**Moored water quality buoy for river monitoring**

**Who and why**
- A university river laboratory samples by boat once a week and misses what happens in between.
- It wants a solar powered floating buoy that reads the water every 15 minutes and radios the results ashore.
- Technicians and students build and mend it with plain workshop machines.

**Must fit**
- Five RS-485 probes, 12 V and 0.3 W each: G 3/4 thread, 32 mm hexagon, body up to 28 mm across and 160 mm long below the thread. Allow 1.5 kg in all.
- Our two-leg mooring bridle, made for 8 mm bow shackles.
- The 915 MHz LoRa shore gateway.

**Targets**
- Probe tips 0.2 to 0.4 m under the surface; draught under 0.4 m.
- Antenna tip at least 0.4 m over calm water.
- Runs three weeks without sun.
- Reports its position if it drifts; shows a light as it reports.
- At most 0.7 m across, 0.9 m tall and 10 kg.
- Electronics sealed to IP67.

**Loads and environment**
- Tropical sun, rain and fresh water; swings freely with the current.
- Rolls ±20° on waves; comes upright after being laid on its side.
- Mooring snatch 150 N; lifted aboard by one grip, 165 N; a hand leaning on the solar panels, 100 N; a knock on the antenna tip, 50 N.

**Service**
- Probes can be brushed, or changed without opening the electronics.
- The electronics come ashore still sealed, with hand tools.

**Volume and cost**
- 12 a year.
- At most USD 1,200 each for materials, bought parts and tooling, without probes, mooring and our labour.

**Design reasoning**

**What keeps it upright**

I start with stability, because antenna and panels want to be high and the buoy must not lie down. A sealed canister floating by itself is the simplest layout. At 132 mm radius and 7.7 kg, its waterplane gives I/V = (π × 0.132⁴/4)/0.0077 = 0.03 m of metacentric radius. A ring of 600 mm outside and 364 mm inside gives π(0.300⁴ − 0.182⁴)/4/0.0077 = 0.71 m. The ring wins, and a stock life ring is exactly that, with no tooling.

Half the ring displaces about 6.7 litres and the canister's bottom another 1.4, so the buoy floats close to the ring's widest line, with the deck a little over 50 mm out of the water.

An HDPE deck, 510 mm across and 6 mm thick, lies on the ring and is held by four cable ties through its slots. The housing hangs in its middle. A box on top of the deck would be easier to make, but it raises the battery and leaves the probe leads to find their way down. A hanging hull lets them plug straight into its floor, and keeps the battery low, near cool water.

**A dry housing from a printer**

A mould for the hull, even at 15,000 dollars, adds 1,250 to each of the first twelve buoys, more than the whole allowance. So hull and lid are printed in ASA, which stands the sun, with 2.4 mm walls, and coated with epoxy. The hull prints on its floor and the lid on its top. The lid's shoulders slope at 45° and the hull's lower wall is steeper, so neither shell needs supports.

I don't trust a printed face under an O-ring. Each shell is bonded into a flange milled from ASA sheet, 8 mm thick on the hull and 10 mm on the lid, which takes the lift. The 3.53 mm cord lies in a groove 2.7 mm deep, a squeeze of 24%, and the flanges bottom on each other. Twelve M5 screws outside the seal close them from below, where a straight driver reaches them clear of rafters and handles.

Four printed clamps hold the housing to the deck, each by one M6 bolt. Plastic creeps under a bolt, so each tee nut has an 18 mm steel barrel through deck and clamp, which together are 18.1 mm thick. The bolt squeezes 0.1 mm and then bottoms on steel.

**Probes in open water**

A perforated tube would protect the probes, but a brush can't get into it. I use four 8 mm rods in 316 stainless, welded to a top ring, a probe holder and a ballast ring. The flat pieces are laser cut. The ballast ring weighs about 0.6 kg and sits at the lowest point, where it rights best. The longest probe stands in the middle, with 67 mm free to the ring all round. With 15 N in the middle of the holder and two opposite arms carrying it all, the moment is 15 × 184/4 = 690 N mm, and the 3 mm plate beside the middle hole sees at most about 40 MPa.

Each probe has a moulded plug and a back nut. The five sockets in the hull's floor seal on O-rings, 2 mm cord in 1.5 mm grooves. Their face is milled too, from 3 mm ASA sheet, and bonded under the floor. A probe comes out with the housing shut.

**Power when nobody aims the panels**

The buoy yaws freely, so a single tilted panel would often face away from the sun, and a flat one holds rain. Two roof sides at 20° shed water and work on any heading. Each carries two bought 6 V, 2 W panels.

I estimate 2.7 Wh a day, still to be measured. Three weeks then need 57 Wh. Six 2.6 Ah cells hold 58 Wh, which leaves nothing for ageing; eight hold 3.7 V × 20.8 Ah = 77 Wh.

Each panel frame is one ASA print, 282 × 132 × 15 mm, on three printed rafters. A hand on the outer lower corner overhangs the last rafter: 100 N × 141/74 is 190 N, and about 200 N with the overhang down the slope. One rail alone, bent by 100 N × 67 mm, sees about 16 MPa at a screw hole. Three screws in the open release a frame with its panels on.

**The antenna as a lever**

A 50 N knock at the tip acts 230 mm above the bracket, which makes 11.5 N m. At the two mounting holes about 41 mm of plate width is left. In 4 mm sheet that gives some 105 MPa, too much for a print, while 5052-H32 aluminium yields near 190 MPa. It is laser cut and bent. Two M5 screws a side, 25 mm apart, clamp it to solid horns of the printed hood, and the nearer pair takes two thirds of 50 N × 254 mm, or 340 N a screw. The hood also keeps sun and rain off the panel glands and the GNSS receiver that reports drift. The beacon beside the antenna is turned from PVC rod, with an acrylic dome.

**Mooring and lifting**

Each 8 mm shackle swings under a bought eye strap, on a stainless wear plate. Two M5 screws go into weld nuts whose bases lie under a backing plate, so the mooring pulls them onto it. At 2 N m a screw clamps with about 2/(0.2 × 0.005) = 2,000 N, far above what a 150 N snatch asks.

Two printed handles sit on the lid. The 165 N lift runs from handle to lid, through the bonded flange to the clamps, and on through deck and ties to the ring.

**Leads, assembly and service**

Nothing is driven, so there are no motors or bearings to size. Charger and controller hang on a tray in the lid; battery and probe board sit in the hull. Only two leads cross the joint. They are clipped at both ends and tied to the hull's wall, with enough bow to raise the lid 90 mm and undo the ties. Each job has a plug that fits no other.

The float is built first. The housing is fitted out and shut on the bench, standing on its cage, then lowered through the deck and bolted by four M6. The roof goes on last and comes off first: three screws and two plugs a side.

**Check against the brief**

- Probes: five fit, with 1.5 kg allowed. Tips lie about 280 to 315 mm deep: met. Draught about 330 mm: met.
- 15-minute readings and the link to the gateway: to be tested.
- Antenna tip about 460 mm over calm water: met.
- Three weeks without sun: about four by estimate, to be tested.
- Drift report and light: both fitted, to be tested afloat.
- Width 604 mm over the ties, height 794 mm: met.
- Mass 7.7 kg by estimate, nearer 8.8 kg with every print solid, but with probes of 0.46 kg. At the 1.5 kg allowed for them it is 8.7 to 9.8 kg, too close to 10 kg for an estimate: to be weighed, and any excess taken out of the prints' infill.
- IP67: to be tested. On a printed, painted floor water may pass at a wet socket, so the sockets have what the lid's seal has, a milled face of ASA sheet bonded to the hull, here 3 mm thick as the studs have only 4 mm to spare. The beacon dome's mouth clears the spigot's thread for 2.5 mm; with 2 mm the thread may bind about 0.4 mm before the O-ring is fully squeezed.
- Riding ±20° and righting from its side: to be tested.
- Tropical sun, rain and fresh water: ASA and 316 stainless suit them, but the heat inside the black housing isn't worked out. The battery's temperature must be measured in full sun before release.
- Swinging with the current: to be tried on the bridle.
- Lift by one grip: I estimate that a lid flange of 8 mm bears 210 N, only 1.3 times the load, where I like 1.5. So it is milled from 10 mm sheet, which in bending bears 210 × (10/8)² = 330 N, twice the load. To be pull-tested before use.
- Mooring, roof and antenna loads: the sums for the strap's screws and the bracket hold. The roof rail's 16 MPa still needs a limit for printed ASA, hot and notched by a screw hole. The sums don't cover every piece in the path either; to be tested, the roof while hot.
- Bridle: 8 mm bow shackles are fitted; its eyes must pass over a 15 mm bush on each bolt, to be tried; if they don't, the bush must be thinner.
- Probes brushed or changed with the housing shut: met. Housing out sealed, with hand tools: met, once the roof is off.
- Twelve a year: suits printing, routing, turning and laser cutting, with no moulds.
- Cost: not costed, so the USD 1,200 stays open until materials, bought parts and tooling are priced and added up. The stock ring, the prints and the flat-cut steel serve it.

One compromise stays: the desiccant is spent in a month or two, so the boards are to be sprayed with an acrylic coating, their sockets and the humidity sensor masked. The charger chip's pad needs 0.3 mm vias to copper on the board's far side, to carry its heat away. Neither coating nor vias are in the model yet.

design.py (build123d, millimetres) builds the pieces and their assembly, and ends with product, the parts list, where each made piece names the folder of its shop programs. Its other words: bodies: what moves as one, the first standing still; joins: how the copies of a body hold; joints: a tree, each at 0 in the pose drawn; holds_by: the pair that keeps a setting, or hand, or load; rocks: how it rocks; cables: drawn only; order: each copy with the way it comes from, and how far; show: about six seconds of the product at work; stands: false if it is held, hung or bolted down; set: formed after fitting; slack: loose by nature, but captive; spins: how it spins; carries: the load of its use; yearly: how many are made in a year; spec: the ratings, loads, sizes and flows of such a product; tools: tool points with their payload; balances: it walks, flies, swims or balances. Part 1 of 3:

FILE: design.py
"""Solar powered water quality buoy: a sealed housing in a life ring, a solar roof above, five probes below."""

from math import acos, atan2, cos, degrees, hypot, radians, sin, tan

from build123d import *


# Threads: clearance holes, and the heat-set inserts, whose knurls are melted into holes 0.6 to 0.7 smaller
CLEAR = {3: 3.4, 4: 4.5, 5: 5.5, 12: 12.4, 16: 16.4}
INSERT_KNURL, INSERT_HOLE = {3: 4.6, 4: 6.3, 5: 7.1}, {3: 4, 4: 5.6, 5: 6.4}
INSERT_L, INSERT_DEPTH = {3: 5.7, 4: 5.8}, {3: 7, 4: 7}  # the insert and its blind hole
HEADED_L, INSERT_HEAD_D, INSERT_HEAD_T = 5.8, 7.9, 1.1  # the M5 inserts that close the lid are pulled against their heads
BLIND_L, BLIND_END, BLIND_ROOM = {4: 9, 5: 11}, 1.5, 1  # the inserts in the hull's floor have closed ends, and room for the melt behind them
POTTING_W = 2  # a countersink round each insert under water, filled with epoxy
WASHER = {5: (10, 1), 6: (18, 1.6)}  # captive on their screws, ISO 10644; the M6 one is of the large series
NIP = 0.1  # a screw through the deck squeezes the plastic so far, and then bottoms on its nut's steel barrel
PORT_D, PORT_PITCH = 12, 1.5  # M12 x 1.5: glands, vent, switch, receiver, antenna and beacon
GLAND_H, GLAND_THREAD, LOCK_NUT_H, THIN_NUT_H = 22, 15, 4, 6
GLAND_LEAD = 4  # every lead that passes a gland
PORT_SEAL_D, PORT_SEAL_T, PORT_GAP = 18, 1.5, 1.2  # a rubber washer under each fitting, squeezed 20 %
LEAD_IN = 0.6

# Ring float
RING_D, RING_W, RING_H, RING_ROUND = 600, 118, 90, 44
RING_R = (RING_D - RING_W) / 2
SCOOP_AT, SCOOP_R, SCOOP_FLOOR, SCOOP_LEAN, SCOOP_ROUND, SCOOP_EDGE = 330, 59, 21, 20, 7, 6
ROPE_HOLE_D, ROPE_HOLE_AT = 8, 281
RING_TURN = 265
ROLL = 20  # on the waves

# Deck; its own X runs through the two shackles
DECK_D, DECK_TURN = 510, 285
DECK_T = 6
SLOT_L, SLOT_W, SLOT_ROUND, SLOT_AT = 28, 16, 3.5, 188
SLOT_ANGLES = [half + a for half in (0, 180) for a in (-70, -30, 0, 30, 70)]
TIE_W, TIE_T = 7.6, 1.8
TIE_ANGLES = [half + a for half in (0, 180) for a in (-70, 30)]

# Mooring shackles
SHACKLE_AT, SHACKLE_D, BOW_R, BOW_WRAP, SHACKLE_L, SHACKLE_LEG = 226, 8, 15, 115, 44, 12
EYE_D, EYE_T, SHACKLE_BOLT_L, SHACKLE_SWING = 17, 9, 47, 174
BUSH_D, BUSH_L, BUSH_BORE = 15, 14.5, 8.2  # on the bolt between the eyes, for the bridle to bear on
SHACKLE_SHANK, SPLIT_PIN_D, SPLIT_PIN_AT, SPLIT_PIN_LEG, SPLIT_PIN_SPREAD = 31, 2, 43.5, 5, 60
STRAP_W, STRAP_FOOT, STRAP_T, STRAP_R, STRAP_PITCH = 8, 12, 2, 5, 26  # eye strap over the bow's crown
WEAR_L, WEAR_W, WEAR_T = 42, 16, 2.5  # the crown turns on this plate
BACKING_L, BACKING_W, BACKING_T, BACKING_ROUND, BACKING_PLAY = 44, 50, 1.5, 4, 0.2
# The weld nuts' round bases lie under the backing plate, so the mooring presses them onto it, and the welds only keep them from turning.
# At 2 N m each screw clamps strap, deck and both plates with 2 kN, against a pull of 65 N; the deck bears 8 MPa at most.
WELD_NUT_D, WELD_NUT_L, WELD_BASE_D, WELD_BASE_T = 6.5, 4.8, 15, 1
BACKING_HOLE, WELD_NUT_HOLE = 6.7, 7.5  # for the barrels, in the plate and in the deck
BACKING_Z = -NIP - WELD_NUT_L
BACKING_DEPTH = DECK_T + BACKING_Z + BACKING_T  # its pocket keeps plate, nuts and screw tips off the ring
SHACKLE_Z = SHACKLE_D / 2 + 0.1

# Housing: heights from the deck's top
HOUSING_R, FLANGE_R, FLANGE_T, FLANGE_EDGE = 132, 155, 8, 1
LID_FLANGE_T = 10  # the lift bends it: 8 would bear only 1.3 times the load
FLANGES_T = FLANGE_T + LID_FLANGE_T
WALL, PLATE = 2.4, 4  # side walls; floor, shoulders and lid top
OPENING_R = HOUSING_R + 0.75
BOLT_AT, BOLT_COUNT, BOLT_START = 145, 12, 15
HEAD_HOLE_D = 13  # the lid's screws go in from below, and their heads lie in holes of the deck
LOBE_AT, LOBE_R, STOP_ARC, STOP_L, STOP_W, RIM_BLEND = 149, 11, 22, 8, 6, 4
DOWEL_D, DOWEL_L, DOWEL_ANGLE, DOWEL_SEAT, DOWEL_LOOSE = 4, 12, 0, 4.1, 4.5
SEAL_BORE, SEAL_CORD, GROOVE_W, GROOVE_H = 266.3, 3.53, 4.8, 2.7  # AS568-275 face seal
SEAL_R = (SEAL_BORE + GROOVE_W) / 2  # the ring lies on the inner flank of its groove, as the pressure is outside
SEAT_R, SEAT_H, MOUTH_R, GLUE_GAP = 130, 7.5, 127, 0.4  # each flange is bonded over a seat on its printed shell
FLAT_AT, FLAT_W, FLAT_PLAY, FLAT_ANGLES = 129, 42, 0.15, (0, 125, 235)  # three flats centre a flange on its seat, one way round only
LIP_H, LIP_T, LIP_PLAY = 5, 2.5, 0.8
HULL_DEPTH, HULL_KNUCKLE, HULL_FLOOR_R = 84, 50, 104
FLOOR_Z = PLATE - HULL_DEPTH
LID_Z, RIDGE_HALF, SHOULDER = 120, 66, 45  # the shoulders lie under the solar frames
BOSS_D, BOSS_H = 12, 10  # blind bosses: no screw pierces the skin
FLOOR_BOSS_H, LUG_BOSS_H = 14, 13  # higher where the insert's hole has a pointed roof
END_PORT_X, END_PORT_Y, FITTING_Y = 107, 17, 20
PANEL_PORT = 28  # four glands on a square under the hood
ANTENNA_AT, BEACON_AT = (-END_PORT_X, -END_PORT_Y), (-END_PORT_X, END_PORT_Y)
SWITCH_AT, VENT_AT, RECEIVER_AT = (END_PORT_X, -FITTING_Y), (END_PORT_X, FITTING_Y), (0, 0)
PANEL_PORTS = [(end * PANEL_PORT, side * PANEL_PORT) for side in (-1, 1) for end in (-1, 1)]
LID_PORTS = [ANTENNA_AT, BEACON_AT, *PANEL_PORTS, SWITCH_AT, VENT_AT, RECEIVER_AT]

# Hold-down clamps and handles
CLAMP_ANGLES = [45, 135, 225, 315]
CLAMP_PLAY, CLAMP_R, CLAMP_ARC, CLAMP_H = 0.5, 164, 37.5, 22
EAR_R, EAR_ARC, EAR_TOP, EAR_SEAT = 136, 7.5, 29, 26
CLAMP_BOLT_AT, CLAMP_NOSE_R, CLAMP_FLARE, WASHER_PLAY = 170, 10, 50, 1
# The tee nuts stay in the deck; their barrels pilot the clamps and sleeve them up to the washers.
# At 3 N m a bolt pulls with 2.5 kN: the print bears about 6 MPa of it, and would bear 14 without the barrel.
TEE_D, TEE_L, TEE_FLANGE_D, TEE_FLANGE_T, TEE_PLAY = 9, 18, 19, 1.5, 0.5
CLAMP_SEAT = TEE_L - DECK_T + NIP
HANDLE_REACH, HANDLE_W, HANDLE_H, HANDLE_T, HANDLE_ROUND, HANDLE_Z = 172, 100, 22, 7, 16, 63
HANDLE_FOOT_ARC, HANDLE_SCREW_ANGLE = (18, 32), 27.5
HANDLE_FOOT_T, HANDLE_SPOT_FACE, HANDLE_SCREW_RISE, HANDLE_PAD = 10, 0.5, 5.5, 3

# Ridge hood and antenna bracket
HOOD_L, HOOD_W, HOOD_H, CHEEK_L, CHEEK_TIP = 154, 100, 45, 42, 4
HOOD_WALL = 2.4
LUG_XS, LUG_Y, LUG_W, LUG_T, LUG_RIB = (-30, 50), 56, 12, 5, 6
SIDE_NOTCH_X, SIDE_NOTCH, END_NOTCH_W, END_NOTCH_H = -54, 8, 22, 12  # open below: the hood goes on over the wired glands
BRACKET_T, BRACKET_BEND_R = 4, 5  # 100 MPa in the shelf at a push of 50 N on the antenna's tip
BRACKET_Z, BRACKET_X0, BRACKET_X1, BRACKET_W, BRACKET_ROUND = 182, -144, -63, 96, 3
CHEEK_X, CHEEK_DROP, CHEEK_ROUND, RELIEF_W, RELIEF_Y = -104, 41, 22, 4, 35
BRACKET_SCREW_X, BRACKET_SCREW_Z = -70, 158
BRACKET_PITCH = 25  # to a second screw: that push shears each with 340 N at most, and its clamp holds 600
HORN_T, HORN_INSET, NUT_PLATE_W, NUT_PLATE_T = 10, 1, 13, 5  # each cheek is bolted through a solid horn of the hood
ANTENNA_D, ANTENNA_L, ANTENNA_STUD = 16, 224, 18

# Beacon
BEACON_D, BEACON_H, DOME_H, DOME_ROUND = 18, 32, 30, 7
BEACON_STUD, NECK_D, NECK_L, SPIGOT_L, BEACON_BORE = 14, 10, 3, 17, 4.5
BEACON_CORD, BEACON_GAP = 4, 3.2  # half a turn of the dome squeezes the O-ring 20 %
DOME_BORE, DOME_BORE_L, DOME_THREAD_L, DOME_MOUTH, DOME_MOUTH_L = 10.5, 23, 18, 12.5, 2.5  # the mouth clears the run-out of the spigot's thread

# Solar roof; in a frame, Y runs up the slope and Z = 0 is its top
FRAME_L, FRAME_W, FRAME_T, FRAME_ROUND, FRAME_GROOVE = 282, 132, 15, 3, 2.5
FRAME_Y, FRAME_Z, TILT = 138, 123, 20
CHANNEL_W, CHANNEL_H, CHANNEL_LAND = 5, 2, 10
SEAM_W, SEAM_H = 1, 0.5  # the seam between its two bays is a groove in one piece
PANEL_L, PANEL_W, PANEL_T, PANEL_X, CELL_STRIPS = 120, 110, 3, 66, 5
LEDGE, GASKET_T, GASKET_GAP = 5, 3, 2  # closed-cell foam, squeezed 33 % by 50 N a clip
RIB_Y, RIB_W, RIB_H = -25, 12, 10
WAY_Y, WAY_L, WAY_H, WAY_X = 33, 32, 9, 137  # troughs for the leads
JUNCTION, JUNCTION_Y, JACK_D, JACK_END, JACK_DROP = (20, 16, 11), -6, 8, 16, 6  # box and sealed plug under each panel
CLIP_L, CLIP_W, CLIP_H, CLIP_LAP, CLIP_PITCH, CLIP_ROUND, CLIP_PLAY = 32, 14, 8, 3, 16, 3, 0.5
CLIP_OFF, MIDDLE_CLIP_W, LOW_CLIP_X, HIGH_CLIP_X = 5.5, 16, 63, 48
RAFTER_X, FRAME_SCREW_Y, LOW_SCREW_Y = 74, 61, -41  # three screws in the open: a frame comes off with its panels on
RAFTER_T, RAFTER_FOOT, RAFTER_TAIL, RAFTER_SCREWS, RAFTER_SEAT = 14, 48, 10, (12, 36), 6
RAFTER_CHORD, WINDOW_TOP, WINDOW_SILL = 4, (14, -30), (58, 6)  # a window lightens it: its ends along the frame, and from the foot

# Probe cage: open all round and below; depths from the hull's underside
CAGE_H, ROD_D, ROD_L, ROD_AT, ROD_HOLE = 298, 8, 300, 92, 8.4
ROD_PILOT, PILOT_D, PILOT_DEPTH = 3, 8.8, 4  # the rods stand through the cage ring and pilot it in the hull
CAGE_RING_W, CAGE_WAIST, WAIST_ARC, CAGE_T, CAGE_SCREW_ARC, CAGE_BOSS_D = 18, 8, 54, 3, 12, 15
BALLAST_W, BALLAST_T, DRIVER_HOLE = 22, 6, 8  # a straight driver reaches the cage's screws through the ballast ring
HOLDER_DROP, HOLDER_ARM, HOLDER_EYE, HOLDER_HOLE, HOLDER_BLEND = 122, 17, 39, 27, 4
PROBE_AT, PROBE_AF, PROBE_NUT_H = 55, 32, 7  # four probes behind the rods, the turbidity probe in the middle
PROBE_THREAD, PROBE_PITCH, PROBE_STUD, PROBE_TAIL = 26.44, 1.814, 18, 34  # G 3/4 pipe thread
PH_L, GUARD_R, GUARD_H, GUARD_SLOT = 130, 12.5, 18, 8  # the pH probe, and the guard round its bulb
CONDUCTIVITY_L, CHAMBER_H, AIR_HOLE_D, AIR_HOLE_AT = 125, 26, 6, 24  # the conductivity probe, and the chamber round its electrodes
DECK_Z = CAGE_H + HULL_DEPTH

# Wet connectors, M12 x 1 to IEC 61076-2-101: each probe unplugs outside the hull
WET_COUNT, WET_AT, WET_START = 5, 34, 36
WET_STUD_D, WET_STUD_L, WET_FLANGE_D, WET_H, WET_NUT_AF = 16, 12, 26, 16, 22  # M16 x 1.5 through the floor
WET_SEAL_BORE, WET_CORD, WET_GROOVE_W, WET_GROOVE_H = 18, 2, 2.7, 1.5  # the flange bottoms at 25 % squeeze
WET_THREAD, WET_PITCH, WET_THREAD_L, WET_PLUG_L = 12, 1, 7, 36
SOCKET_FACE_D, SOCKET_FACE_T = 100, 3  # under the hull's printed floor; it leaves 1 of each stud beyond its nut

# Battery and probe board in the hull; charger and controller on a tray in the lid
CELL_D, CELLS, PACK_H, PACK_X = 19, (2, 4), 68, 70  # sleeved 18650 cells
CRADLE_WALL, CRADLE_PLAY, CRADLE_EAR_Y, CRADLE_H, CRADLE_BASE = 2.4, 0.6, 55, 26, 3
CRADLE_Z = FLOOR_Z + FLOOR_BOSS_H
PAD_T, PAD_GAP, PAD_L, BAND_W, BAND_FOOT = 4, 2.8, 60, 20, 17
SHEET_T, SHEET_BEND_R = 1.5, 2  # battery strap
TRAY_L, TRAY_W, TRAY_T, TRAY_ROUND, TRAY_Z, TRAY_SCREW_Y = 214, 118, 4, 18, 72, 52
TRAY_WAY, TRAY_WINDOW, POST_D, POST_H, HULL_POST_Z, PILLAR_W = (80, 68), (58, 34), 9, 8, -44, 9.6
BOARD_L, BOARD_W, BOARD_T, BOARD_ROUND, BOARD_AT, BOARD_HOLES, BOARD_HOLE_D = 84, 58, 1.6, 3, 76, (74, 48), 3.2
BOARD_ANGLES = {"Charger board": 0, "Controller board": 180, "Probe board": 90}
DRYER_D, DRYER_H, DRYER_SEAT, DRYER_AT = 50, 16, 3, (0, -78)
LOOP_LEAD = 5.3  # over the sheath of the two leads between hull and lid
GRIP_BORE, GRIP_T, GRIP_W, GRIP_OFF = 4.8, 1.2, 10, 8.5  # P-clips at both ends squeeze them by 0.5
HULL_GRIP_AT, HULL_GRIP_ANGLES, TRAY_GRIP_AT = 106, (30, 180), 41
LOOP_Z, SADDLE_STEPS, SADDLE_COUNT = -24, (65, 80), 2  # from its clip on, each is tied to saddles on the hull's wall, so many degrees apart
SADDLE_W, SADDLE_RIB, SADDLE_BAR, LOOP_TIE_W, LOOP_TIE_T, LOOP_TIE_HEAD = 10, 2.4, 3, 3.6, 1.2, (6, 6.5, 5)
LOOP_AT = HULL_GRIP_AT + GRIP_OFF
PLUG_SIZES = {"XH": (2.5, 5.75, 7, 9.8), "PH": (2, 4.5, 6, 8), "VH": (3.96, 8.5, 3.2, 16.5)}  # JST: pitch, width, header, mated height
VH_LEG, SMA_H, SMA_LEGS = 1.7, 22, 5.08
SOCKETS = {  # reference: (x, y, series and ways); each job has a plug that fits no other
    "Charger board": {"J1": (-12, -22, "XH2"), "J2": (-24, -22, "XH2"), "J3": (12, -22, "XH2"), "J4": (24, -22, "XH2"),
                      "BT1": (0, -22, "XH3"), "J6": (16, 20, "VH2"), "J7": (31, 0, "XH5")},
    "Probe board": {"J1": (-26, -10, "XH4"), "J2": (-15, -22, "XH4"), "J3": (0, -22, "XH4"), "J4": (15, -22, "XH4"), "J5": (26, -10, "XH4"),
                    "J6": (-26, 12, "XH6")},
    "Controller board": {"J1": (-31, -10, "XH5"), "J2": (29, 0, "XH6"), "J3": (0, -22, "PH4"), "J4": (17, 22, "PH2"), "J5": (-17, 22, "SMA")},
}

ON_BASE = (Align.CENTER, Align.CENTER, Align.MIN)
HANGING = (Align.CENTER, Align.CENTER, Align.MAX)


def polar(radius, angle):
    return radius * cos(radians(angle)), radius * sin(radians(angle))


def around(radius, angles, z=0):
    """Upright places on a circle, each with its X outward."""
    return [Rot(0, 0, a) * Pos(radius, 0, z) for a in angles]


def radial(radius, angles, z=0):
    """Places on a cylinder, each with its Z outward."""
    return [place * Rot(0, 90, 0) for place in around(radius, angles, z)]


def turned(points, corners=()):
    """A half section through (radius, z) points, with (point number, radius) rounded."""
    with BuildSketch(Plane.XZ) as section:
        Polygon(*points, align=None)
        for k, radius in corners:
            fillet(section.vertices().sort_by_distance((*points[k], 0))[0], radius)
    return section.sketch


def sector(inner, outer, start, end):
    """A part of a ring between two angles."""
    with BuildSketch() as shape:
        with BuildLine():
            a = CenterArc((0, 0), inner, start, end - start)
            b = CenterArc((0, 0), outer, start, end - start)
            Line(a @ 0, b @ 0)
            Line(a @ 1, b @ 1)
        make_face()
    return shape.sketch


FLIP = Rot(180, 0, 0)
QUARTERS, DIAGONALS = [0, 90, 180, 270], [45, 135, 225, 315]
BOLT_STEP = 360 / BOLT_COUNT
BOLT_ANGLES = [BOLT_START + k * BOLT_STEP for k in range(BOLT_COUNT)]
EAR_ANGLES = (-BOLT_STEP / 2, BOLT_STEP / 2)
LOBE_ANGLES = [(DECK_TURN + a) % 360 for a in QUARTERS]
STOP_ANGLES = [DECK_TURN + a + side * STOP_ARC for a in CLAMP_ANGLES for side in (-1, 1)]
WET_ANGLES = [WET_START + k * 360 / WET_COUNT for k in range(WET_COUNT)]
CAGE_SCREW_ANGLES = [a + side * CAGE_SCREW_ARC for a in QUARTERS for side in (-1, 1)]
PROBE_SPOTS = [*around(PROBE_AT, QUARTERS[1:]), Pos(), Pos(PROBE_AT, 0)]
SLOPE = Pos(0, -FRAME_Y, FRAME_Z) * Rot(TILT, 0, 0)
SHOULDER_PLANE = Pos(0, -RIDGE_HALF, LID_Z) * Rot(SHOULDER, 0, 0)
RAFTER_SPOTS = [Rot(0, 0, half) * Pos(x, 0, 0) for half in (0, 180) for x in (-RAFTER_X, 0, RAFTER_X)]
RAFTER_FEET = [SHOULDER_PLANE * Pos(0, -down, 0) for down in RAFTER_SCREWS]
SHOULDER_SPOTS = [spot * foot for spot in RAFTER_SPOTS for foot in RAFTER_FEET]
RAFTER_TOPS = [SLOPE * Pos(0, y, -FRAME_T) for y in (FRAME_SCREW_Y, LOW_SCREW_Y)]
FRAME_HOLES = [Pos(-RAFTER_X, FRAME_SCREW_Y), Pos(0, LOW_SCREW_Y), Pos(RAFTER_X, FRAME_SCREW_Y)]
HANDLE_ANGLES = [half + side * HANDLE_SCREW_ANGLE for half in (0, 180) for side in (-1, 1)]
HANDLE_SPOTS = [spot for side in (-1, 1) for spot in radial(HOUSING_R, HANDLE_ANGLES, HANDLE_Z + side * HANDLE_SCREW_RISE)]
LUG_SPOTS = [(x, side * LUG_Y) for x in LUG_XS for side in (-1, 1)]
BRACKET_XS = (BRACKET_SCREW_X, BRACKET_SCREW_X - BRACKET_PITCH)
BRACKET_SPOTS = [Pos(x, side * HOOD_W / 2, BRACKET_SCREW_Z) * Rot(-90 * side, 0, 0) for side in (-1, 1) for x in BRACKET_XS]
CRADLE_SPOTS = [(PACK_X, side * CRADLE_EAR_Y) for side in (-1, 1)]
PACK_W, PACK_L = CELLS[0] * CELL_D, CELLS[1] * CELL_D
CLIP_Y, CLIP_X = PANEL_W / 2 + CLIP_OFF, PANEL_X + PANEL_L / 2 + CLIP_OFF
EDGE_CLIP_SPOTS = [spot for side in (-1, 1) for spot in (
    Pos(side * LOW_CLIP_X, -CLIP_Y), Pos(side * HIGH_CLIP_X, CLIP_Y) * Rot(0, 0, 180), Pos(side * CLIP_X, 0) * Rot(0, 0, side * 90))]
MIDDLE_CLIP_SPOT = Rot(0, 0, 90)
CLIP_HOLES = [clip * Pos(side * CLIP_PITCH / 2, 0) for clip in (*EDGE_CLIP_SPOTS, MIDDLE_CLIP_SPOT) for side in (-1, 1)]
BOARD_SPOTS = {name: Rot(0, 0, angle - 90) * Pos(0, BOARD_AT) for name, angle in BOARD_ANGLES.items()}
BOARD_CORNERS = [(x * BOARD_HOLES[0] / 2, y * BOARD_HOLES[1] / 2) for x in (-1, 1) for y in (-1, 1)]
BOARD_POSTS = {name: [spot * Pos(*corner) for corner in BOARD_CORNERS] for name, spot in BOARD_SPOTS.items()}
TRAY_GRIPS, HULL_GRIPS = around(TRAY_GRIP_AT, (90, 270)), around(HULL_GRIP_AT, HULL_GRIP_ANGLES)
SADDLE_ANGLES = [start + (k + 1) * step for start, step in zip(HULL_GRIP_ANGLES, SADDLE_STEPS) for k in range(SADDLE_COUNT)]
SADDLE_SPOTS = around(LOOP_AT, SADDLE_ANGLES, LOOP_Z)
TRAY_POSTS = BOARD_POSTS["Charger board"] + BOARD_POSTS["Controller board"] + TRAY_GRIPS
HULL_POSTS = BOARD_POSTS["Probe board"] + HULL_GRIPS + [Pos(*DRYER_AT)]
TRAY_SPOTS = [(end * RAFTER_X, side * TRAY_SCREW_Y) for end in (-1, 1) for side in (-1, 1)]


# ---------------------------------------------------------------- float and deck

def make_life_ring():
    """A stock foam-filled life ring with four scoops and rope holes; its grab line is taken off."""
    rim = SCOOP_R + RING_H / 2 * tan(radians(SCOOP_LEAN))
    dish = turned([(0, SCOOP_FLOOR), (SCOOP_R, SCOOP_FLOOR), (rim, SCOOP_FLOOR + RING_H / 2), (0, SCOOP_FLOOR + RING_H / 2)], [(1, SCOOP_ROUND)])
    with BuildPart() as scoop:
        revolve(dish, Axis.Z)
    with BuildPart() as ring:
        with BuildSketch(Plane.XZ):
            with Locations((RING_R, 0)):
                RectangleRounded(RING_W, RING_H, RING_ROUND)
        revolve(axis=Axis.Z)
        for side in (Pos(), FLIP):
            with Locations([spot * side for spot in around(SCOOP_AT, DIAGONALS)]):
                add(scoop.part, mode=Mode.SUBTRACT)
            fillet(ring.edges(Select.NEW), SCOOP_EDGE)
        with Locations(around(ROPE_HOLE_AT, DIAGONALS)):
            Cylinder(ROPE_HOLE_D / 2, RING_H, mode=Mode.SUBTRACT)
    return ring.part


def make_deck():
    with BuildPart() as deck:
        with BuildSketch():
            Circle(DECK_D / 2)
            Circle(OPENING_R, mode=Mode.SUBTRACT)
            with Locations(around(SLOT_AT, SLOT_ANGLES)):
                RectangleRounded(SLOT_W, SLOT_L, SLOT_ROUND, mode=Mode.SUBTRACT)
        extrude(amount=-DECK_T)
        with BuildSketch(Plane.XY.offset(-DECK_T)):
            with Locations(around(SHACKLE_AT, (0, 180))):
                RectangleRounded(BACKING_L + 2 * BACKING_PLAY, BACKING_W + 2 * BACKING_PLAY, BACKING_ROUND + BACKING_PLAY)
        extrude(amount=BACKING_DEPTH, mode=Mode.SUBTRACT)
        with Locations(around(CLAMP_BOLT_AT, CLAMP_ANGLES)):
            Hole(TEE_D / 2)
        with Locations(around(BOLT_AT, [a - DECK_TURN for a in BOLT_ANGLES])):
            Hole(HEAD_HOLE_D / 2)
        with Locations(around(SHACKLE_AT, (0, 180))):
            with GridLocations(STRAP_PITCH, 0, 2, 1):
                Hole(WELD_NUT_HOLE / 2)
    return deck.part


def make_backing_plate():
    with BuildPart() as plate:
        with BuildSketch():
            RectangleRounded(BACKING_L, BACKING_W, BACKING_ROUND)
        extrude(amount=BACKING_T)
        with GridLocations(STRAP_PITCH, 0, 2, 1):
            Hole(BACKING_HOLE / 2)
    return plate.part


def link_plate(length, width, thickness, pitch, hole):
    """A flat bar with round ends and two holes."""
    with BuildPart() as plate:
        with BuildSketch():
            SlotOverall(length, width)
        extrude(amount=thickness)
        with GridLocations(pitch, 0, 2, 1):
            Hole(hole / 2)
    return plate.part


def make_wear_plate():
    return link_plate(WEAR_L, WEAR_W, WEAR_T, STRAP_PITCH, CLEAR[5])


def make_tie():
    """A cable tie drawn tight through a slot, over the deck's edge and round the ring."""
    r, high, low = RING_ROUND, -DECK_T - RING_ROUND, -DECK_T - RING_H + RING_ROUND
    inner, outer = RING_R - RING_W / 2 + r, RING_D / 2 - r
    slot, edge = SLOT_AT + SLOT_W / 2, DECK_D / 2

    def touch(x, centre, side):
        angle = atan2(-high, x - centre) + side * acos(r / hypot(x - centre, high))
        return centre + r * cos(angle), high + r * sin(angle)

    a, b = touch(slot, inner, 1), touch(edge, outer, -1)
    with BuildPart() as tie:
        with BuildSketch(Plane.XZ):
            with BuildLine():
                Polyline(a, (slot, 0), (edge, 0), b)
                RadiusArc(b, (outer + r, high), r)
                Line((outer + r, high), (outer + r, low))
                RadiusArc((outer + r, low), (outer, low - r), r)
                Line((outer, low - r), (inner, low - r))
                RadiusArc((inner, low - r), (inner - r, low), r)
                Line((inner - r, low), (inner - r, high))
                RadiusArc((inner - r, high), a, r)
            held = make_face()
            offset(amount=TIE_T)
            add(held, mode=Mode.SUBTRACT)
        extrude(amount=TIE_W / 2, both=True)
        with Locations(Pos((a[0] + slot) / 2, 0, a[1] / 2) * Rot(0, degrees(atan2(slot - a[0], -a[1])), 0)):
            with Locations((-4.5, 0, 0)):
                Box(8, 12, 10)  # the ratchet head, under the deck
    return tie.part


def make_shackle():
    """Bow shackle; the origin is the middle of its crown."""
    turn = radians(BOW_WRAP - 90)
    x, y = BOW_R * (1 + sin(turn)), BOW_R * cos(turn)
    straight = x + (y - SHACKLE_LEG) / tan(turn / 2)
    with BuildPart() as shackle:
        with BuildLine() as path:
            bow = ThreePointArc((x, -y), (0, 0), (x, y))
            TangentArc((x, y), (straight, SHACKLE_LEG), tangent=bow % 1)
            TangentArc((x, -y), (straight, -SHACKLE_LEG), tangent=-(bow % 0))
            for side in (-1, 1):
                Line((straight, side * SHACKLE_LEG), (SHACKLE_L, side * SHACKLE_LEG))
        with BuildSketch(Plane.YZ.offset(SHACKLE_L)):
            with Locations((SHACKLE_LEG, 0)):
                Circle(SHACKLE_D / 2)
        sweep(path=path.wire())
        with Locations([Pos(SHACKLE_L, side * SHACKLE_LEG) * Rot(90, 0, 0) for side in (-1, 1)]):
            Cylinder(EYE_D / 2, EYE_T)
            Cylinder(SHACKLE_D / 2 + 0.25, EYE_T, mode=Mode.SUBTRACT)
    return shackle.part


def make_shackle_bolt():
    """Plain between and in the eyes; only the end that takes the nut is threaded."""
    blank = make_screw("hexagon", SHACKLE_D, SHACKLE_BOLT_L)
    with BuildPart() as bolt:
        add(blank)
        with Locations(Pos(0, 0, -SPLIT_PIN_AT) * Rot(0, 90, 0)):
            Hole(SPLIT_PIN_D / 2)
    return bolt.part


def make_split_pin():
    """Drawn with its legs spread; the origin is on the bolt's axis."""
    r, half = SPLIT_PIN_D / 2 - 0.1, SHACKLE_D / 2 + 1
    with BuildPart() as pin:
        Cylinder(r, 2 * half)
        with Locations(Pos(0, 0, half + r) * Rot(0, 90, 0)):
            Torus(1.5 * r, r / 2)
        with Locations([Pos(0, 0, r / 2 - half) * Rot(side * SPLIT_PIN_SPREAD, 0, 0) for side in (-1, 1)]):
            Box(1.5 * r, r, SPLIT_PIN_LEG, align=HANGING)
    return pin.part


def make_eye_strap():
    with BuildPart() as strap:
        with BuildSketch():
            Rectangle(STRAP_PITCH, STRAP_W)
            with GridLocations(STRAP_PITCH, 0, 2, 1):
                Circle(STRAP_FOOT / 2)
        extrude(amount=STRAP_T)
        for radius, mode in ((STRAP_R + STRAP_T, Mode.ADD), (STRAP_R, Mode.SUBTRACT)):
            with BuildSketch(Plane.XZ):
                with Locations((0, SHACKLE_Z)):
                    Circle(radius)
                    split(bisect_by=Plane.XZ.offset(-SHACKLE_Z), keep=Keep.BOTTOM)
                    Rectangle(2 * radius, SHACKLE_Z, align=(Align.CENTER, Align.MAX))
            extrude(amount=STRAP_W / 2, both=True, mode=mode)
        with GridLocations(STRAP_PITCH, 0, 2, 1):
            Hole(CLEAR[5] / 2)
    return strap.part


def make_clamp():
    """Hold-down clamp, which stays on the housing when that is lifted out; its origin is on the buoy's axis, at the deck's top."""
    root, apex = FLANGE_R + 2 * CLAMP_PLAY, CLAMP_BOLT_AT + CLAMP_NOSE_R / sin(radians(CLAMP_FLARE))
    spread, bore = (apex - root) * tan(radians(CLAMP_FLARE)), TEE_D / 2 + TEE_PLAY
    with BuildPart() as clamp:
        extrude(sector(FLANGE_R + CLAMP_PLAY, CLAMP_R, -CLAMP_ARC / 2, CLAMP_ARC / 2), CLAMP_H)
        for angle in EAR_ANGLES:
            with BuildSketch(Plane.XY.offset(FLANGES_T)) as ear:
                add(sector(EAR_R, CLAMP_R, angle - EAR_ARC / 2, angle + EAR_ARC / 2))
                fillet(ear.vertices().group_by(SortBy.DISTANCE)[0], 4)
            extrude(amount=EAR_TOP - FLANGES_T)
        chamfer(clamp.edges().group_by(Axis.Z)[-1], 1.5)
        with BuildSketch() as lug:
            Polygon((root, -spread), (apex, 0), (root, spread), align=None)
            fillet(lug.vertices().sort_by(Axis.X)[-1], CLAMP_NOSE_R)
        extrude(amount=CLAMP_SEAT)
        with Locations((CLAMP_BOLT_AT, 0, CLAMP_SEAT)):  # room for the washer
            Cylinder(WASHER[6][0] / 2 + WASHER_PLAY, CLAMP_H, align=ON_BASE, mode=Mode.SUBTRACT)
        with Locations(Pos(CLAMP_BOLT_AT, 0) * FLIP):
            CounterSinkHole(bore, bore + LEAD_IN, CLAMP_SEAT, 90)
        with Locations(around(BOLT_AT, EAR_ANGLES, EAR_TOP)):
            CounterBoreHole(INSERT_HOLE[5] / 2, 11 / 2, EAR_TOP - EAR_SEAT)
    return clamp.part


# ---------------------------------------------------------------- housing

def seat_flats(ledge, toward):
    """What the three flats take off a seat that runs up (1) or down (-1) from its ledge."""
    end = ledge + toward * SEAT_H
    with BuildPart() as flats:
        with BuildSketch(*[Plane.XZ.rotated((0, 0, a)) for a in FLAT_ANGLES]):
            Polygon((FLAT_AT, ledge), (HOUSING_R, ledge), (HOUSING_R, end), (FLAT_AT - LEAD_IN, end), (FLAT_AT, end - toward * LEAD_IN), align=None)
        extrude(amount=FLAT_W / 2, both=True)
    return flats.part


def saddle():
    """A bar on two ribs that run into the hull's wall, for a tie to pass behind; the origin is on the lead's axis, and X is outward."""
    r, wall = GRIP_BORE / 2, HOUSING_R - WALL / 2 - LOOP_AT
    with BuildPart() as lug:
        with BuildSketch(*[Plane.XZ.offset(side * (SADDLE_W - SADDLE_RIB) / 2) for side in (-1, 1)]):
            Polygon((r, -r), (wall, -wall), (wall, r), (r, r), align=None)
        extrude(amount=SADDLE_RIB / 2, both=True)
        with Locations((r + SADDLE_BAR / 2, 0)):
            Box(SADDLE_BAR, SADDLE_W, GRIP_BORE)
    return lug.part


def make_hull():
    """The wet half of the housing; Z = 0 is the ledge on which its flange sits."""
    inside, cap, flats, lug = HOUSING_R - WALL, PILOT_D / 2 + PLATE, seat_flats(0, 1), saddle()
    outline = [(0, -HULL_DEPTH), (HULL_FLOOR_R, -HULL_DEPTH), (HOUSING_R, -HULL_KNUCKLE), (HOUSING_R, 0)]
    posts = [spot * Pos(0, 0, HULL_POST_Z) for spot in HULL_POSTS]
    with BuildPart() as hull:
        with Locations(posts):  # each is a round boss on a square pillar
            Cylinder(POST_D / 2, POST_H, align=HANGING)
            with Locations((0, 0, -POST_H)):
                Box(PILLAR_W, PILLAR_W, HULL_DEPTH, align=HANGING)
        revolve(turned([(max(r - 1, 0), z + 1) for r, z in outline] + [(0, 1)]), Axis.Z, mode=Mode.INTERSECT)
        revolve(turned(outline + [(SEAT_R, 0), (SEAT_R, SEAT_H - LEAD_IN), (SEAT_R - LEAD_IN, SEAT_H), (MOUTH_R + LEAD_IN, SEAT_H),
                                  (MOUTH_R, SEAT_H - LEAD_IN), (MOUTH_R, -2), (inside, -6), (inside, 1 - HULL_KNUCKLE),
                                  (HULL_FLOOR_R + 0.1, FLOOR_Z), (0, FLOOR_Z)], [(2, 20), (11, 20 - WALL), (12, 6)]), Axis.Z)
        add(flats, mode=Mode.SUBTRACT)
        with Locations(SADDLE_SPOTS):
            add(lug)
        with Locations(around(ROD_AT, CAGE_SCREW_ANGLES, FLOOR_Z)):
            Cylinder(CAGE_BOSS_D / 2, FLOOR_BOSS_H, align=ON_BASE)
        with Locations(around(ROD_AT, QUARTERS, FLOOR_Z)):  # a cap over each rod's pilot hole
            Cone(cap, WALL / 2, cap - WALL / 2, align=ON_BASE)
        with Locations([Pos(*spot, FLOOR_Z) for spot in CRADLE_SPOTS]):
            Cylinder(BOSS_D / 2, FLOOR_BOSS_H, align=ON_BASE)
        with Locations((PACK_X, 0, FLOOR_Z)):  # a rib under the cradle
            Box(WALL, 2 * CRADLE_EAR_Y, FLOOR_BOSS_H, align=ON_BASE)
        with Locations([spot * FLIP for spot in around(ROD_AT, CAGE_SCREW_ANGLES, -HULL_DEPTH)]):
            CounterSinkHole(INSERT_HOLE[5] / 2, INSERT_HOLE[5] / 2 + POTTING_W, BLIND_L[5] + BLIND_ROOM, 90)
        with Locations([spot * FLIP for spot in around(ROD_AT, QUARTERS, -HULL_DEPTH)]):
            CounterSinkHole(PILOT_D / 2, PILOT_D / 2 + LEAD_IN, PILOT_DEPTH, 90)
        for angles, d, depth in ((QUARTERS, PILOT_D, PILOT_DEPTH), (CAGE_SCREW_ANGLES, INSERT_HOLE[5], BLIND_L[5] + BLIND_ROOM)):
            with Locations(around(ROD_AT, angles, depth - HULL_DEPTH)):  # pointed roofs, which print without a bridge
                Cone(d / 2, 0, d / 2, align=ON_BASE, mode=Mode.SUBTRACT)
        with Locations([Pos(*spot, CRADLE_Z) for spot in CRADLE_SPOTS]):
            Hole(INSERT_HOLE[4] / 2, BLIND_L[4] + BLIND_ROOM)
        with Locations(posts):
            Hole(INSERT_HOLE[3] / 2, INSERT_DEPTH[3])
        with Locations(around(WET_AT, WET_ANGLES, FLOOR_Z)):
            Hole(CLEAR[WET_STUD_D] / 2)
    return hull.part


def flange(thickness, stop_angles=()):
    """A flat ring with the housing's bolt circle, and a lobe at each screw between the clamps."""
    with BuildPart() as ring:
        with BuildSketch() as rim:
            Circle(FLANGE_R)
            with Locations(around(LOBE_AT, LOBE_ANGLES)):
                Circle(LOBE_R)
            for spot in around(FLANGE_R, stop_angles):
                with Locations(spot):
                    SlotOverall(2 * STOP_L, STOP_W)
            fillet([v for v in rim.vertices() if abs(hypot(v.X, v.Y) - FLANGE_R) < 0.01 and abs(v.Y) > 0.01], RIM_BLEND)
        extrude(amount=thickness)
        chamfer(ring.faces().sort_by(Axis.Z)[-1].edges(), FLANGE_EDGE)
        with BuildSketch():
            Circle(SEAT_R + GLUE_GAP)
            with Locations(around(FLAT_AT + FLAT_PLAY, FLAT_ANGLES)):
                Rectangle(WALL, FLAT_W, align=(Align.MIN, Align.CENTER), mode=Mode.SUBTRACT)
        extrude(amount=thickness, mode=Mode.SUBTRACT)
        with Locations(around(BOLT_AT, BOLT_ANGLES)):
            Hole(CLEAR[5] / 2)
    return ring.part


def make_hull_flange():
    """Each clamp stands between two of its stops."""
    blank = flange(FLANGE_T, STOP_ANGLES)
    with BuildPart() as ring:
        add(blank)
        with BuildSketch(Plane.XY.offset(FLANGE_T)):
            Circle(SEAL_R + GROOVE_W / 2)
            Circle(SEAL_R - GROOVE_W / 2, mode=Mode.SUBTRACT)
        extrude(amount=-GROOVE_H, mode=Mode.SUBTRACT)
        with Locations(around(BOLT_AT, [DOWEL_ANGLE], FLANGE_T)):
            Hole(DOWEL_SEAT / 2, DOWEL_L / 2)
    return ring.part


def make_lid_flange():
    blank = flange(LID_FLANGE_T)
    with BuildPart() as ring:
        add(blank)
        with Locations(around(BOLT_AT, LOBE_ANGLES)):
            Hole(INSERT_HOLE[5] / 2)
        with Locations(around(BOLT_AT, [DOWEL_ANGLE])):
            Hole(DOWEL_LOOSE / 2)
    return ring.part


def under_roof(inset, top):
    """All that lies under the lid's flat top and its two shoulders."""
    half, drop = RIDGE_HALF - inset * tan(radians(SHOULDER / 2)), LID_Z - inset + LIP_H
    with BuildPart() as roof:
        with BuildSketch(Plane.YZ):
            run = drop / tan(radians(SHOULDER))
            Polygon((-half - run, -LIP_H), (half + run, -LIP_H), (half, LID_Z - inset), (-half, LID_Z - inset), align=None)
        extrude(amount=FLANGE_R + 1, both=True)
        split(bisect_by=Plane.XY.offset(top), keep=Keep.BOTTOM)
    return roof.part


def make_lid():
    """The dry half of the housing; Z = 0 is the deck's top, as for the hull."""
    inside, lip = HOUSING_R - WALL, MOUTH_R - LIP_PLAY
    ledge, foot = FLANGES_T, FLANGE_T - LIP_H
    seat, flats = ledge - SEAT_H, seat_flats(ledge, -1)
    posts = [Pos(*spot, TRAY_Z + TRAY_T) * FLIP for spot in TRAY_SPOTS]
    with BuildPart() as room:
        revolve(turned([(0, 0), (lip - LIP_T, 0), (lip - LIP_T, ledge - 4), (inside, ledge + 4), (inside, LID_Z), (0, LID_Z)]), Axis.Z)
        add(under_roof(PLATE, LID_Z - PLATE), mode=Mode.INTERSECT)
        with Locations([Pos(*spot, LID_Z) for spot in LUG_SPOTS]):
            Cylinder(BOSS_D / 2, LUG_BOSS_H, align=HANGING, mode=Mode.SUBTRACT)
        with Locations(posts):  # the tray hangs on these
            Cylinder(BOSS_D / 2 + 0.5, LID_Z, align=HANGING, mode=Mode.SUBTRACT)
        with Locations([spot * SHOULDER_PLANE for spot in RAFTER_SPOTS]):  # a rib behind each rafter, from the top to the wall
            Box(BOSS_D, HOUSING_R, BOSS_H, align=HANGING, mode=Mode.SUBTRACT)
        with Locations(around(HOUSING_R, HANDLE_ANGLES, HANDLE_Z - HANDLE_H)):
            Box(BOSS_H, BOSS_D, LID_Z, align=(Align.MAX, Align.CENTER, Align.MIN), mode=Mode.SUBTRACT)
        with BuildSketch(Plane.XY.offset(ledge)):  # the wall is thicker behind the handles' feet
            start, end = HANDLE_FOOT_ARC[0] - 2, HANDLE_FOOT_ARC[1] + 2
            add([sector(inside - HANDLE_PAD, FLANGE_R, half + a, half + b) for half in (0, 180) for a, b in ((start, end), (-end, -start))])
        extrude(amount=LID_Z, mode=Mode.SUBTRACT)
    with BuildPart() as lid:
        revolve(turned([(0, foot), (lip - LEAD_IN, foot), (lip, foot + LEAD_IN), (lip, seat), (SEAT_R - LEAD_IN, seat),
                        (SEAT_R, seat + LEAD_IN), (SEAT_R, ledge), (HOUSING_R, ledge),
                        (HOUSING_R, LID_Z - 1.5), (HOUSING_R - 1.5, LID_Z), (0, LID_Z)]), Axis.Z)
        add(under_roof(0, LID_Z + 1), mode=Mode.INTERSECT)
        add(room.part, mode=Mode.SUBTRACT)
        add(flats, mode=Mode.SUBTRACT)
        with Locations([Pos(*spot, LID_Z) for spot in LID_PORTS]):
            Cylinder(CLEAR[12] / 2, PLATE, align=HANGING, mode=Mode.SUBTRACT)
        with Locations([Pos(*spot, LID_Z) for spot in LUG_SPOTS] + SHOULDER_SPOTS + HANDLE_SPOTS + posts):
            Cylinder(INSERT_HOLE[4] / 2, INSERT_DEPTH[4], align=HANGING, mode=Mode.SUBTRACT)
        with Locations([Pos(*spot, LID_Z - INSERT_DEPTH[4]) * FLIP for spot in LUG_SPOTS]):  # pointed, as the lid is printed on its top
            Cone(INSERT_HOLE[4] / 2, 0, INSERT_HOLE[4] / 2, align=ON_BASE, mode=Mode.SUBTRACT)
    return lid.part


def make_handle():
    """A flat loop with two feet; its origin is on the buoy's axis."""
    seat = HOUSING_R + HANDLE_FOOT_T
    with BuildPart() as handle:
        with BuildSketch():
            for inset, mode in ((0, Mode.ADD), (HANDLE_T, Mode.SUBTRACT)):
                RectangleRounded(HANDLE_REACH - inset, HANDLE_W - 2 * inset, HANDLE_ROUND - inset,
                                 align=(Align.MIN, Align.CENTER), mode=mode)
            Circle(HOUSING_R, mode=Mode.SUBTRACT)
            start, end = HANDLE_FOOT_ARC
            add([sector(HOUSING_R, seat + HANDLE_SPOT_FACE, a, b) for a, b in ((start, end), (-end, -start))])
        extrude(amount=HANDLE_H / 2, both=True)
        chamfer(handle.edges().filter_by(Plane.XY), 1)
        for rise in (-HANDLE_SCREW_RISE, HANDLE_SCREW_RISE):
            with Locations(radial(seat, (-HANDLE_SCREW_ANGLE, HANDLE_SCREW_ANGLE), rise)):
                Cylinder(CLEAR[4] / 2, HANDLE_FOOT_T + 1, align=HANGING, mode=Mode.SUBTRACT)
                Cylinder(8.4 / 2, 2, align=ON_BASE, mode=Mode.SUBTRACT)  # spot face
    return handle.part


def make_hood():
    """Keeps sun and rain off the panel glands and the receiver; two horns behind the bracket's cheeks carry the antenna."""
    end, tip, chin = HOOD_L / 2, CHEEK_X + HORN_INSET, BRACKET_Z - CHEEK_DROP - LID_Z + HORN_INSET
    with BuildPart() as hood:
        with BuildSketch(Plane.XZ) as side:
            Polygon((-end, 0), (end + CHEEK_L, 0), (end + CHEEK_L, CHEEK_TIP), (end, HOOD_H), (tip, HOOD_H), (tip, chin), (-end, chin), align=None)
            fillet(side.vertices().sort_by_distance((tip, chin, 0))[0], CHEEK_ROUND - HORN_INSET)
        extrude(amount=HOOD_W / 2, both=True)
        chamfer(hood.edges().group_by(Axis.Z)[-1].filter_by(Axis.X), LEAD_IN)
        with Locations((end, 0)):
            Box(CHEEK_L, HOOD_W - 2 * WALL, HOOD_H, align=(Align.MIN, Align.CENTER, Align.MIN), mode=Mode.SUBTRACT)
        with Locations((BRACKET_X1, 0)):
            Box(HOOD_L, HOOD_W - 2 * HORN_T, HOOD_H, align=(Align.MAX, Align.CENTER, Align.MIN), mode=Mode.SUBTRACT)
        with BuildSketch():
            with Locations(((end + BRACKET_X1) / 2, 0)):
                RectangleRounded(end - BRACKET_X1 - 2 * HOOD_WALL, HOOD_W - 2 * HOOD_WALL, 2)
            with Locations([(x, side * (HOOD_W - LUG_RIB) / 2) for x in LUG_XS for side in (-1, 1)]):
                Rectangle(LUG_W, LUG_RIB, mode=Mode.SUBTRACT)
        extrude(amount=HOOD_H - HOOD_WALL, mode=Mode.SUBTRACT)
        with BuildSketch():
            with Locations(LUG_SPOTS):
                Circle(LUG_W / 2)
            with Locations([(x, side * (LUG_Y + HOOD_W / 2 - 1) / 2) for x in LUG_XS for side in (-1, 1)]):
                Rectangle(LUG_W, LUG_Y - HOOD_W / 2 + 1)
            with Locations(LUG_SPOTS):
                Circle(CLEAR[4] / 2, mode=Mode.SUBTRACT)
        extrude(amount=LUG_T)
        with BuildSketch(Plane.XZ):
            with Locations((SIDE_NOTCH_X, 0)):
                SlotOverall(2 * SIDE_NOTCH, SIDE_NOTCH, rotation=90)
        extrude(amount=HOOD_W / 2, both=True, mode=Mode.SUBTRACT)
        with BuildSketch(Plane.YZ.offset(end)):
            RectangleRounded(END_NOTCH_W, 2 * END_NOTCH_H, 4)
        extrude(amount=-HOOD_WALL, mode=Mode.SUBTRACT)
        with Locations([Pos(0, 0, -LID_Z) * spot for spot in BRACKET_SPOTS]):
            Hole(CLEAR[5] / 2, HORN_T)
    return hood.part

# ---------------------------------------------------------------- antenna bracket and beacon

def make_antenna_bracket():
    """Z = 0 is its top face."""
    with BuildPart() as bracket:
        with BuildSketch(Plane.YZ.offset(CHEEK_X)):
            for grow, mode in ((BRACKET_T, Mode.ADD), (0, Mode.SUBTRACT)):
                with Locations((0, grow - BRACKET_T)):
                    RectangleRounded(HOOD_W + 2 * grow, 2 * CHEEK_DROP, BRACKET_BEND_R + grow, align=(Align.CENTER, Align.MAX), mode=mode)
        extrude(amount=BRACKET_X1 - CHEEK_X)
        split(bisect_by=Plane.XY.offset(-CHEEK_DROP))
        fillet(bracket.edges().filter_by(Axis.Y).group_by(Axis.Z)[0].group_by(Axis.X)[0], CHEEK_ROUND)
        fillet(bracket.edges().filter_by(Axis.Y).group_by(Axis.Z)[0].group_by(Axis.X)[-1], BRACKET_ROUND)
        with BuildSketch() as shelf:
            with Locations((BRACKET_X0, 0)):
                Rectangle(CHEEK_X - RELIEF_W - BRACKET_X0, BRACKET_W, align=(Align.MIN, Align.CENTER))
                fillet(shelf.vertices().group_by(Axis.X)[0], BRACKET_ROUND)
                Rectangle(CHEEK_X - BRACKET_X0, 2 * RELIEF_Y, align=(Align.MIN, Align.CENTER))
            with Locations([(CHEEK_X - RELIEF_W / 2, side * RELIEF_Y) for side in (-1, 1)]):
                Circle(RELIEF_W / 2, mode=Mode.SUBTRACT)
        extrude(amount=-BRACKET_T)
        with Locations(ANTENNA_AT, BEACON_AT):
            Hole(CLEAR[12] / 2)
        with Locations([Pos(0, 0, -BRACKET_Z) * spot for spot in BRACKET_SPOTS]):
            Cylinder(CLEAR[5] / 2, BRACKET_T, align=ON_BASE, mode=Mode.SUBTRACT)
    return bracket.part


def make_nut_plate():
    """Tapped M5; spreads the clamp of a cheek's two screws over the horn."""
    return link_plate(BRACKET_PITCH + NUT_PLATE_W, NUT_PLATE_W, NUT_PLATE_T, BRACKET_PITCH, 5)


def make_beacon_body():
    """M12 x 1.5 at both ends; the upper relief seats the O-ring."""
    r, thread, neck, bore, top = BEACON_D / 2, PORT_D / 2, NECK_D / 2, BEACON_BORE / 2, BEACON_H + SPIGOT_L
    with BuildPart() as body:
        revolve(turned([(bore, -BEACON_STUD), (thread - 1, -BEACON_STUD), (thread, 1 - BEACON_STUD), (thread, -NECK_L),
                        (neck, -NECK_L), (neck, 0), (r, 0), (r, BEACON_H), (neck, BEACON_H), (neck, BEACON_H + NECK_L),
                        (thread, BEACON_H + NECK_L), (thread, top - 1), (thread - 1, top), (bore, top)]), Axis.Z)
    return body.part


def make_beacon_dome():
    r, thread, bore, mouth = BEACON_D / 2, PORT_D / 2, DOME_BORE / 2, DOME_MOUTH / 2
    with BuildPart() as dome:
        revolve(turned([(mouth, 0), (r, 0), (r, DOME_H), (0, DOME_H), (0, DOME_BORE_L + bore / tan(radians(59))),
                        (bore, DOME_BORE_L), (bore, DOME_THREAD_L), (thread, DOME_THREAD_L), (thread, DOME_MOUTH_L), (mouth, DOME_MOUTH_L)],
                       [(2, DOME_ROUND)]), Axis.Z)
    return dome.part


# ---------------------------------------------------------------- solar roof

def make_rafter():
    """A wedge between the lid's shoulder and a solar frame, in the lid's coordinates."""
    corners = [SHOULDER_PLANE, SLOPE * Pos(0, FRAME_W / 2, -FRAME_T), SLOPE * Pos(0, LOW_SCREW_Y - RAFTER_T / 2, -FRAME_T),
               SLOPE * Pos(0, LOW_SCREW_Y - RAFTER_T / 2, -FRAME_T - RAFTER_TAIL), SHOULDER_PLANE * Pos(0, -RAFTER_FOOT, 0)]
    chord, sill = SLOPE * Pos(0, 0, -FRAME_T - RAFTER_CHORD), Pos(0, 0, RAFTER_CHORD)
    window = [*[chord * Pos(0, y, 0) for y in WINDOW_TOP], *[sill * Pos(0, -y, 0) * corners[-1] for y in WINDOW_SILL]]
    with BuildPart() as rafter:
        with BuildSketch(Plane.YZ) as side:
            for outline, mode in ((corners, Mode.ADD), (window, Mode.SUBTRACT)):
                Polygon(*[(c.position.Y, c.position.Z) for c in outline], align=None, mode=mode)
            fillet(side.vertices(), 1.5)
        extrude(amount=RAFTER_T / 2, both=True)
        with Locations(RAFTER_FEET):
            Cylinder(CLEAR[4] / 2, RAFTER_SEAT, align=ON_BASE, mode=Mode.SUBTRACT)
        with BuildSketch(*[Plane(foot).offset(RAFTER_SEAT) for foot in RAFTER_FEET]):
            Circle(4)
            Rectangle(4, 4, rotation=-45, align=Align.MIN)  # a teardrop, as it is printed on its side
        extrude(amount=RAFTER_FOOT, mode=Mode.SUBTRACT)
        with Locations(RAFTER_TOPS):
            Cylinder(INSERT_HOLE[4] / 2, INSERT_DEPTH[4], align=HANGING, mode=Mode.SUBTRACT)
    return rafter.part


def make_solar_frame():
    with BuildPart() as frame:
        with BuildSketch():
            RectangleRounded(FRAME_L, FRAME_W, FRAME_ROUND)
        extrude(amount=-FRAME_T)
        chamfer(frame.edges().filter_by(Plane.XY), LEAD_IN)
        for plane, half in ((Plane.YZ, FRAME_W / 2), (Plane.XZ, FRAME_L / 2)):
            with BuildSketch(plane):
                with Locations([(side * half, -FRAME_T / 2) for side in (-1, 1)]):
                    Rectangle(FRAME_GROOVE * 2**0.5, FRAME_GROOVE * 2**0.5, rotation=45)
            extrude(amount=FRAME_L, both=True, mode=Mode.SUBTRACT)
        with Locations([(side * RAFTER_X, (FRAME_W - FRAME_GROOVE) / 2, -FRAME_T / 2) for side in (-1, 1)]):
            Box(CHANNEL_LAND, FRAME_GROOVE, 2 * FRAME_GROOVE)  # the groove has a land beside each upper screw
        with BuildSketch():
            with GridLocations(2 * PANEL_X, 0, 2, 1):
                RectangleRounded(PANEL_L - 2 * LEDGE, PANEL_W - 2 * LEDGE, FRAME_ROUND)
        extrude(amount=-FRAME_T, mode=Mode.SUBTRACT)
        with Locations((0, RIB_Y, -FRAME_T)):
            Box(2 * CLIP_X, RIB_W, RIB_H, align=ON_BASE)
        with BuildSketch():
            with Locations((0, WAY_Y)):
                RectangleRounded(2 * WAY_X, WAY_L, 2)
        extrude(amount=-WAY_H, mode=Mode.SUBTRACT)
        with BuildSketch():  # a channel along the rails, with a land at each screw, corner and end of the middle bar
            RectangleRounded(2 * CLIP_X + CHANNEL_W, 2 * CLIP_Y + CHANNEL_W, 2)
            Rectangle(2 * CLIP_X - CHANNEL_W, 2 * CLIP_Y - CHANNEL_W, mode=Mode.SUBTRACT)
            with Locations(EDGE_CLIP_SPOTS):
                Rectangle(CLIP_L, CLIP_W, mode=Mode.SUBTRACT)
            with Locations(FRAME_HOLES + GridLocations(CLIP_X, 2 * CLIP_Y, 3, 2).local_locations):
                Rectangle(CHANNEL_LAND, CHANNEL_LAND, mode=Mode.SUBTRACT)
        extrude(amount=-CHANNEL_H, mode=Mode.SUBTRACT)
        with BuildSketch(Plane.YZ):  # the seam, over each rail and down its face
            Rectangle(FRAME_W, FRAME_T, align=(Align.CENTER, Align.MAX))
            Rectangle(PANEL_W, FRAME_T, align=(Align.CENTER, Align.MAX), mode=Mode.SUBTRACT)
            with Locations((0, -SEAM_H)):
                Rectangle(FRAME_W - 2 * SEAM_H, FRAME_T, align=(Align.CENTER, Align.MAX), mode=Mode.SUBTRACT)
        extrude(amount=SEAM_W / 2, both=True, mode=Mode.SUBTRACT)
        with Locations(CLIP_HOLES):
            Hole(INSERT_HOLE[3] / 2, INSERT_DEPTH[3])
        with Locations(FRAME_HOLES):
            Hole(CLEAR[4] / 2)
    return frame.part


def make_panel_gasket():
    with BuildPart() as gasket:
        with BuildSketch():
            RectangleRounded(PANEL_L, PANEL_W, 2)
            RectangleRounded(PANEL_L - 2 * LEDGE, PANEL_W - 2 * LEDGE, FRAME_ROUND, mode=Mode.SUBTRACT)
        extrude(amount=GASKET_T)
    return gasket.part


def make_solar_panel():
    with BuildPart() as panel:
        with BuildSketch():
            RectangleRounded(PANEL_L, PANEL_W, 2)
        extrude(amount=PANEL_T)
        with Locations((0, 0, PANEL_T)):
            with GridLocations(0, PANEL_W / CELL_STRIPS, 1, CELL_STRIPS - 1):
                Box(PANEL_L - 2 * LEDGE, 0.8, 0.3, align=HANGING, mode=Mode.SUBTRACT)  # gaps between the cell strips
        with Locations((0, JUNCTION_Y)):
            Box(*JUNCTION, align=HANGING)
        with Locations(Pos(0, JACK_END, -JACK_DROP) * Rot(-90, 0, 0)):  # the lead's plug, drawn as one with its socket
            Cylinder(JACK_D / 2, JACK_END - JUNCTION_Y, align=HANGING)
    return panel.part


def clip(width, middle, panel_edges):
    """A block with two countersunk screws, rebated over a panel's edge on the given sides."""
    with BuildPart() as block:
        with BuildSketch():
            with Locations((0, middle)):
                RectangleRounded(CLIP_L, width, CLIP_ROUND)
        extrude(amount=CLIP_H)
        chamfer(block.edges().group_by(Axis.Z)[-1], 1)
        with Locations([(0, edge + (width / 2 - CLIP_PLAY) * (1 if edge > 0 else -1)) for edge in panel_edges]):
            Box(CLIP_L, width, GASKET_GAP + PANEL_T, align=ON_BASE, mode=Mode.SUBTRACT)
        with Locations((0, 0, CLIP_H)):
            with GridLocations(CLIP_PITCH, 0, 2, 1):
                CounterSinkHole(CLEAR[3] / 2, 6.72 / 2, counter_sink_angle=90)
    return block.part


def make_edge_clip():
    return clip(CLIP_W, CLIP_OFF + CLIP_LAP - CLIP_W / 2, [CLIP_OFF])


def make_middle_clip():
    return clip(MIDDLE_CLIP_W, 0, [side * (PANEL_X - PANEL_L / 2) for side in (-1, 1)])


# ---------------------------------------------------------------- probe cage

def rod_ring(width, thickness, screw_hole):
    """A flat ring with holes for the four rods, and one to each side of them."""
    with BuildPart() as ring:
        Cylinder(ROD_AT + width / 2, thickness, align=ON_BASE)
        Hole(ROD_AT - width / 2)
        with Locations(around(ROD_AT, QUARTERS)):
            Hole(ROD_HOLE / 2)
        with Locations(around(ROD_AT, CAGE_SCREW_ANGLES)):
            Hole(screw_hole / 2)
    return ring.part


def make_cage_ring():
    """Wide at each rod and its two screws, and narrow between them."""
    blank = rod_ring(CAGE_RING_W, CAGE_T, CLEAR[5])
    with BuildPart() as ring:
        add(blank)
        with BuildSketch() as waists:
            add([sector(PROBE_AT, ROD_AT + CAGE_RING_W / 2 - CAGE_WAIST, a - WAIST_ARC / 2, a + WAIST_ARC / 2) for a in DIAGONALS])
            fillet(waists.vertices(), HOLDER_BLEND)
        extrude(amount=CAGE_T, mode=Mode.SUBTRACT)
    return ring.part


def make_ballast_ring():
    return rod_ring(BALLAST_W, BALLAST_T, DRIVER_HOLE)


def make_cage_rod():
    with BuildPart() as rod:
        Cylinder(ROD_D / 2, ROD_L, align=HANGING)
    return rod.part


def make_probe_holder():
    """A cross between the rods, with an eye for each probe."""
    with BuildPart() as holder:
        with BuildSketch() as cross:
            for turn in (0, 90):
                SlotCenterToCenter(2 * ROD_AT, HOLDER_ARM, rotation=turn)
            with Locations(PROBE_SPOTS):
                Circle(HOLDER_EYE / 2)
            fillet([v for v in cross.vertices() if hypot(v.X, v.Y) < ROD_AT], HOLDER_BLEND)
        extrude(amount=CAGE_T)
        with Locations(PROBE_SPOTS):
            Hole(HOLDER_HOLE / 2)
        with Locations(around(ROD_AT, QUARTERS)):
            Hole(ROD_HOLE / 2)
    return holder.part


def make_wet_socket():
    """A potted bulkhead socket, tight with or without its plug; the O-ring lies in a groove of the flange, on Z = 0."""
    stud, rim, mouth, floor = WET_STUD_D / 2, WET_FLANGE_D / 2, WET_THREAD / 2, WET_H - WET_THREAD_L - 2
    inner, outer = [(WET_SEAL_BORE + WET_CORD + side * WET_GROOVE_W) / 2 for side in (-1, 1)]
    with BuildPart() as socket:
        revolve(turned([(0, -WET_STUD_L), (stud - 1, -WET_STUD_L), (stud, 1 - WET_STUD_L), (stud, 0), (inner, 0), (inner, WET_GROOVE_H),
                        (outer, WET_GROOVE_H), (outer, 0), (rim, 0), (rim, 3), (7.5, 3), (7.5, WET_H), (mouth, WET_H), (mouth, floor), (0, floor)]), Axis.Z)
        with BuildSketch(Plane.XY.offset(3)):
            RegularPolygon(17 / 2, 6, major_radius=False)
        extrude(amount=floor - 3)
    return socket.part


def make_socket_face():
    """Milled flat for the sockets' O-rings, and bonded under the hull's floor."""
    with BuildPart() as face:
        Cylinder(SOCKET_FACE_D / 2, SOCKET_FACE_T, align=ON_BASE)
        with Locations(around(WET_AT, WET_ANGLES)):
            Hole(CLEAR[WET_STUD_D] / 2)
    return face.part
